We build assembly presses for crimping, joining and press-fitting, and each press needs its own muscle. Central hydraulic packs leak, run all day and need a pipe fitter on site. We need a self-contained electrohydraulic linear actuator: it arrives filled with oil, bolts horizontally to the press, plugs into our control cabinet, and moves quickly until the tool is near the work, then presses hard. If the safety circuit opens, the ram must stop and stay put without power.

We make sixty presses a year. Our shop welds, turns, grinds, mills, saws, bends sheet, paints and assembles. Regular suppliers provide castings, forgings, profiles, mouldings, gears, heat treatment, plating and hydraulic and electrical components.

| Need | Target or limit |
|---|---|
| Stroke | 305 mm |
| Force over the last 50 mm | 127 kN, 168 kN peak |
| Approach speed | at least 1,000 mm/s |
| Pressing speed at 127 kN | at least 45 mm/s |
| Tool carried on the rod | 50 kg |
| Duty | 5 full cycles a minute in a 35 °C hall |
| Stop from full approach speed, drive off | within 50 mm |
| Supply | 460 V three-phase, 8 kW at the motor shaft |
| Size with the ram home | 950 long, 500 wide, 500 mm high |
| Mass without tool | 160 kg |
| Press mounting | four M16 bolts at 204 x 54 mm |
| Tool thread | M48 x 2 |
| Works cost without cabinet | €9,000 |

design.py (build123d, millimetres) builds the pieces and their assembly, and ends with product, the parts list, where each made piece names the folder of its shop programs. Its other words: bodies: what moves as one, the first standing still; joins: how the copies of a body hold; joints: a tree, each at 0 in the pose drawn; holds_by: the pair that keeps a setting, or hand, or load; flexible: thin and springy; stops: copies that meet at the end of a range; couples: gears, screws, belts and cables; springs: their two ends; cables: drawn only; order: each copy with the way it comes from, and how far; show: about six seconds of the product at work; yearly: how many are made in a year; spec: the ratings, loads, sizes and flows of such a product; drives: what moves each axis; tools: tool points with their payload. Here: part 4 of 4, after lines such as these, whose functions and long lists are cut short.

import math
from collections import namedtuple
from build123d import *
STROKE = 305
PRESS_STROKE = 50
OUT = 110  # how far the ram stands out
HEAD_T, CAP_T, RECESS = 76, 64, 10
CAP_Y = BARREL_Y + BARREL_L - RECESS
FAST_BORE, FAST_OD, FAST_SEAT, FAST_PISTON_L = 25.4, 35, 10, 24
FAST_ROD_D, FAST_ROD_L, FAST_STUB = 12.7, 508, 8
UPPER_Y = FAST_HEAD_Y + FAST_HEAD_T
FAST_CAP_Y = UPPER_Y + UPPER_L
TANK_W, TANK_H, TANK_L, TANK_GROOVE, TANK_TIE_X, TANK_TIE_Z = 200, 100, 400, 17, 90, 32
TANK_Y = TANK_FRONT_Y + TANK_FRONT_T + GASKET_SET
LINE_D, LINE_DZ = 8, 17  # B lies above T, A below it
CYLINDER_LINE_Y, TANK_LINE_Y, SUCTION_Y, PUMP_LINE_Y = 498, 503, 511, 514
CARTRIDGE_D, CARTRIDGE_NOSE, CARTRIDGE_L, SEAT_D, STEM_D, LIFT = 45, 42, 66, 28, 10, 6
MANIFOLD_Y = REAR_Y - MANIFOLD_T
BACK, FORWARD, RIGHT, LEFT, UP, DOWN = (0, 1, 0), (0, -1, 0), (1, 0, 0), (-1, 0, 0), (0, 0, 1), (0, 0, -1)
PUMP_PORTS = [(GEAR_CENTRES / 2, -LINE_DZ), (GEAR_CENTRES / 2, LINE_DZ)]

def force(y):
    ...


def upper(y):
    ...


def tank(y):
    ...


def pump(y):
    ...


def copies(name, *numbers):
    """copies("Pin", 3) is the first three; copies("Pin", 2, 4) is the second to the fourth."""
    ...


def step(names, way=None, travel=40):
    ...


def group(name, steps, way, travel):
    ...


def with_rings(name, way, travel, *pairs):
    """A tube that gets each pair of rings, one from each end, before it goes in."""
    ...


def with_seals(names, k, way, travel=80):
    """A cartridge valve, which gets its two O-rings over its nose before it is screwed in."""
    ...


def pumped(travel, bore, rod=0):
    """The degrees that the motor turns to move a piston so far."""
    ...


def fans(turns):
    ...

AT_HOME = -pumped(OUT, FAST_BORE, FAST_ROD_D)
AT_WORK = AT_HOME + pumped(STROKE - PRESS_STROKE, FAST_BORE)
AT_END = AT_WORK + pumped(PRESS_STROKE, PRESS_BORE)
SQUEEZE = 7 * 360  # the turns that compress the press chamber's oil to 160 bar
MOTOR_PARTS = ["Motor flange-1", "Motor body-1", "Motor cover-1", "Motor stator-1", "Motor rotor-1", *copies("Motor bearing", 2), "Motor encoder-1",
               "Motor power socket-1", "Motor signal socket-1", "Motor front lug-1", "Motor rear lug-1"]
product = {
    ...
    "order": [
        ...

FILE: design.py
        step("Chamber O-ring-1", BACK, 460),
        step("Upper foam-1", BACK, 440),
        step("Upper chamber-1", BACK, 460),
        *with_rings("Feed tube-1", BACK, 30, copies("Feed tube backup ring", 2), copies("Feed tube O-ring", 2)),
        *group("fast cap", [step("Fast cap-1"), step("Chamber O-ring-2", FORWARD), step("Tank line O-ring-1", RIGHT), *with_seals("Port relief valve-1", 6, LEFT)], BACK, 100),
        step(copies("Chamber washer", 4), BACK),
        step(copies("Chamber nut", 4), BACK),
        step(copies("Hold-down screw", 2), DOWN, 180),
        *group("accumulator", [
            step("Accumulator front-1"), step("Burst plug-1", RIGHT), step("Large plug-3", LEFT), step("Accumulator gasket-1", BACK), step("Accumulator tube-1", BACK),
            step("Accumulator foam-1", BACK, 400), step("Accumulator gasket-2", BACK), step("Accumulator rear-1", BACK),
            step(copies("Chamber tie rod", 5, 8), BACK, 510), step(copies("Chamber washer", 5, 8), FORWARD), step(copies("Chamber nut", 5, 8), FORWARD),
            step(copies("Chamber washer", 9, 12), BACK), step(copies("Chamber nut", 9, 12), BACK), step(copies("Drain O-ring", 2), UP)], DOWN, 40),
        step(copies("Accumulator screw", 4), DOWN, 140),
        # The three rear blocks are plugged together on their tubes, and go straight onto their face seals as one.
        *group("rear blocks", [
            step("Prefill body-1"), step(["Prefill O-ring-1", "Port O-ring-4", *copies("Link dowel", 7, 8)], FORWARD),
            *group("cartridge", [step("Prefill sleeve-1"), step("Cartridge backup ring-1", FORWARD), step("Cartridge nose O-ring-1", FORWARD), step("Cartridge O-ring-1", BACK),
                                 step("Prefill poppet-1", FORWARD, 80), step("Prefill spring-1", BACK), step("Pilot piston-1", BACK)], BACK, 90),
            *[s for k in (1, 2) for s in with_rings(f"Transfer tube-{k}", UP, 30, *(copies(name, 2 * k - 1, 2 * k) for name in ("Transfer backup ring", "Transfer O-ring")))],
            *group("valve block", [step("Valve block-1"), step([*copies("Port O-ring", 3), *copies("Link dowel", 5, 6)], FORWARD), step("Small plug-6", RIGHT)], UP, 30),
            *with_rings("Return tube-1", DOWN, 20, copies("Return tube O-ring", 2)),
            *group("return block", [step("Return block-1"), step(["Return O-ring-1", *copies("Link dowel", 9, 10)], FORWARD), step("Temperature sensor-1", LEFT, 50),
                                    step("Earth screw-1", RIGHT)], DOWN, 30)], BACK, 140),
        *group("cover", [step("Prefill cover-1"), step("Prefill O-ring-2", FORWARD), step("Small plug-4", RIGHT)], BACK, 20),
        step(copies("Prefill screw", 4), BACK, 120),
        step(copies("Valve block screw", 4), BACK, 120),
        step(copies("Return screw", 4), BACK, 110),
        *with_seals(["Force valve-1", "Force valve coil-1"], 3, LEFT),
        step("Pressure sensor-1", BACK, 110),
        step("Hoist ring-1", RIGHT),
        step("Hoist ring-2", LEFT),
        *group("power unit", [
            step("Pump manifold-1"), *with_seals("Relief valve-1", 4, BACK), *with_seals("Relief valve-2", 5, BACK), step("Test point-1", BACK), step("Bleed valve-1", UP),
            *group("shuttle", [step("Shuttle valve-1"), *[step(f"Shuttle {name} O-ring-1", DOWN, 80) for name in ("collar", "middle", "nose")]], UP, 90),
            step([*copies("Large plug", 2), *copies("Small plug", 2), "Bleed valve-2"], RIGHT),
            step(copies("Suction O-ring", 2), LEFT),
            *group("link", [step("Link block-1"), step([*copies("Port O-ring", 5, 8), *copies("Link dowel", 2)], LEFT), step(["Tank line O-ring-2", *copies("Link dowel", 3, 4)], RIGHT),
                            *with_seals("Counterbalance valve-1", 2, FORWARD), *with_seals(["Solenoid valve-1", "Solenoid coil-1"], 1, FORWARD)], LEFT, 30),
            step(copies("Manifold screw", 4), LEFT, 90),
            step("Connector plate-1", DOWN), step(copies("Connector screw", 2), FORWARD), step(["Bulkhead socket-1", "Feedback bulkhead socket-1"], BACK),
            step(["Port O-ring-9", *copies("Suction O-ring", 3, 4)], FORWARD),
            step(["Pump case-1", "Pump gear-1", "Pump idler-1"], FORWARD),
            step(copies("Pump screw", 4), FORWARD, 90),
            step("Pump key-1", RIGHT),
            step("Pump housing-1", FORWARD, 130),
            step("Coupling spacer-1", FORWARD, 60),
            step("Pump hub-1", FORWARD, 60),
            step("Hub clamp screw-1", DOWN, 70),
            step("Hub set screw-2", RIGHT, 60),
            step("Motor plate-1", FORWARD),
            step(copies("Stack screw", 4), FORWARD, 180),
            *group("motor", [step(MOTOR_PARTS), step("Motor key-1", RIGHT), step("Motor hub-1", BACK), step("Spider-1", BACK)], FORWARD, 60),
            step(copies("Motor screw", 4), FORWARD, 260),
            step("Hub set screw-1", RIGHT, 70),
            *[s for k, way in ((1, UP), (2, DOWN)) for s in (step([f"Fan frame-{k}", f"Fan rotor-{k}", f"Fan socket-{k}"], way), step(f"Fan guard-{k}", way), step(copies("Fan screw", 4 * k - 3, 4 * k), way))],
            step("Dowel-5", LEFT), step("Strut-1", LEFT),
            step("Junction box-1", DOWN), step(copies("Junction screw", 2), DOWN)], RIGHT, 100),
        step(copies("Link screw", 2), LEFT, 170),
        step("Stay bar-1", LEFT),
        step("Stay bar-2", RIGHT),
        step(copies("Stay rod", 2), RIGHT, 340),
        step(copies("Stay nut", 2), LEFT),
        step(copies("Stay nut", 3, 4), RIGHT),
        step("Yoke-1", FORWARD, 150),
        step("Rod nut-1", FORWARD, 120),
        step("Yoke washer-1", FORWARD),
        step("Lock nut-2", FORWARD),
        step("Sensor bracket-1", LEFT),
        step("Bracket screw-1", LEFT),
        {"group": "sensor", "steps": [step(["Position sensor-1", "Sensor rod-1"]), step("Sensor nut-1", FORWARD)]},
        {"put": ["@sensor"], "path": [[0, 12, 0], [-80, 0, 0]]},
        step(copies("Sensor screw", 4), LEFT),
        step(["Motor plug-1", "Feedback plug-1"], BACK, 20),
        step(["Motor plug-2", "Feedback plug-2"], BACK, 100),
        step([*copies("Lead plug", 7), "Port cap-1"], DOWN),
    ],
    "show": [
        {"move": {"stroke": -OUT, "motor": AT_HOME, "prefill": LIFT, **fans(2)}, "seconds": 1},
        {"move": {"stroke": STROKE - OUT - PRESS_STROKE, "motor": AT_WORK, "prefill": 0, **fans(4)}, "seconds": 1},
        {"move": {"stroke": STROKE - OUT, "motor": AT_END, **fans(7)}, "seconds": 1.5, "steady": True},
        {"move": {"motor": AT_END + SQUEEZE, **fans(8)}, "seconds": 0.4},
        {"move": {"motor": AT_END, **fans(9)}, "seconds": 0.4},
        {"move": {"prefill": LIFT, **fans(10)}, "seconds": 0.4},
        {"move": {"stroke": -OUT, "motor": AT_END - pumped(STROKE, FAST_BORE, FAST_ROD_D), **fans(13)}, "seconds": 1.5},
    ],
    "spec": {
        "grams": 120000,
        "volts": 460,
        "watts": 8000,
        "mates": [["Force rod-1", "M48x2"], ["Head-1", "M16"]],
        "loads": [{"in": name, "bar": 220} for name in ("Force barrel-1", "Press sleeve-1", "Fast barrel-1", "Feed tube-1", "Transfer tube-1")]
                 + [{"in": name, "bar": 3} for name in ("Accumulator tube-1", "Upper chamber-1")],
        "work": [{"drive": "stroke", "by": "fluid", "out": "stroke", "travel": STROKE, "newtons": 127000, "rated": 168000}],  # that force over the last 50 mm, 3.2 kN before
        "flows": [
            {"of": "oil", "bar": 220, "in": list(pump(MANIFOLD_Y + 5) + Vector(PUMP_PORTS[0][0], 0, -LINE_DZ)), "out": list(upper(FAST_CAP_Y - 20)), "bore": 5},
            {"of": "oil", "bar": 220, "in": list(pump(MANIFOLD_Y + 5) + Vector(PUMP_PORTS[1][0], 0, LINE_DZ)), "out": list(upper(UPPER_Y + 20) + Vector(0, 0, 9.5)), "bore": 5},
            {"of": "oil", "bar": 220, "in": list(pump(MANIFOLD_Y + 5) + Vector(PUMP_PORTS[0][0], 0, -LINE_DZ)), "out": list(force(CAP_Y + CAP_T / 2)), "bore": 5},
            {"of": "oil", "bar": 3, "in": list(tank(TANK_Y + TANK_L / 2)), "out": list(force(CAP_Y + CAP_T / 2)), "open": {"prefill": LIFT}, "bore": 4},
            {"of": "oil", "bar": 3, "in": list(tank(TANK_Y + TANK_L / 2)), "out": list(pump(TANK_LINE_Y) + Vector(-45, 0, 0)), "bore": 10},
        ],
    },
}
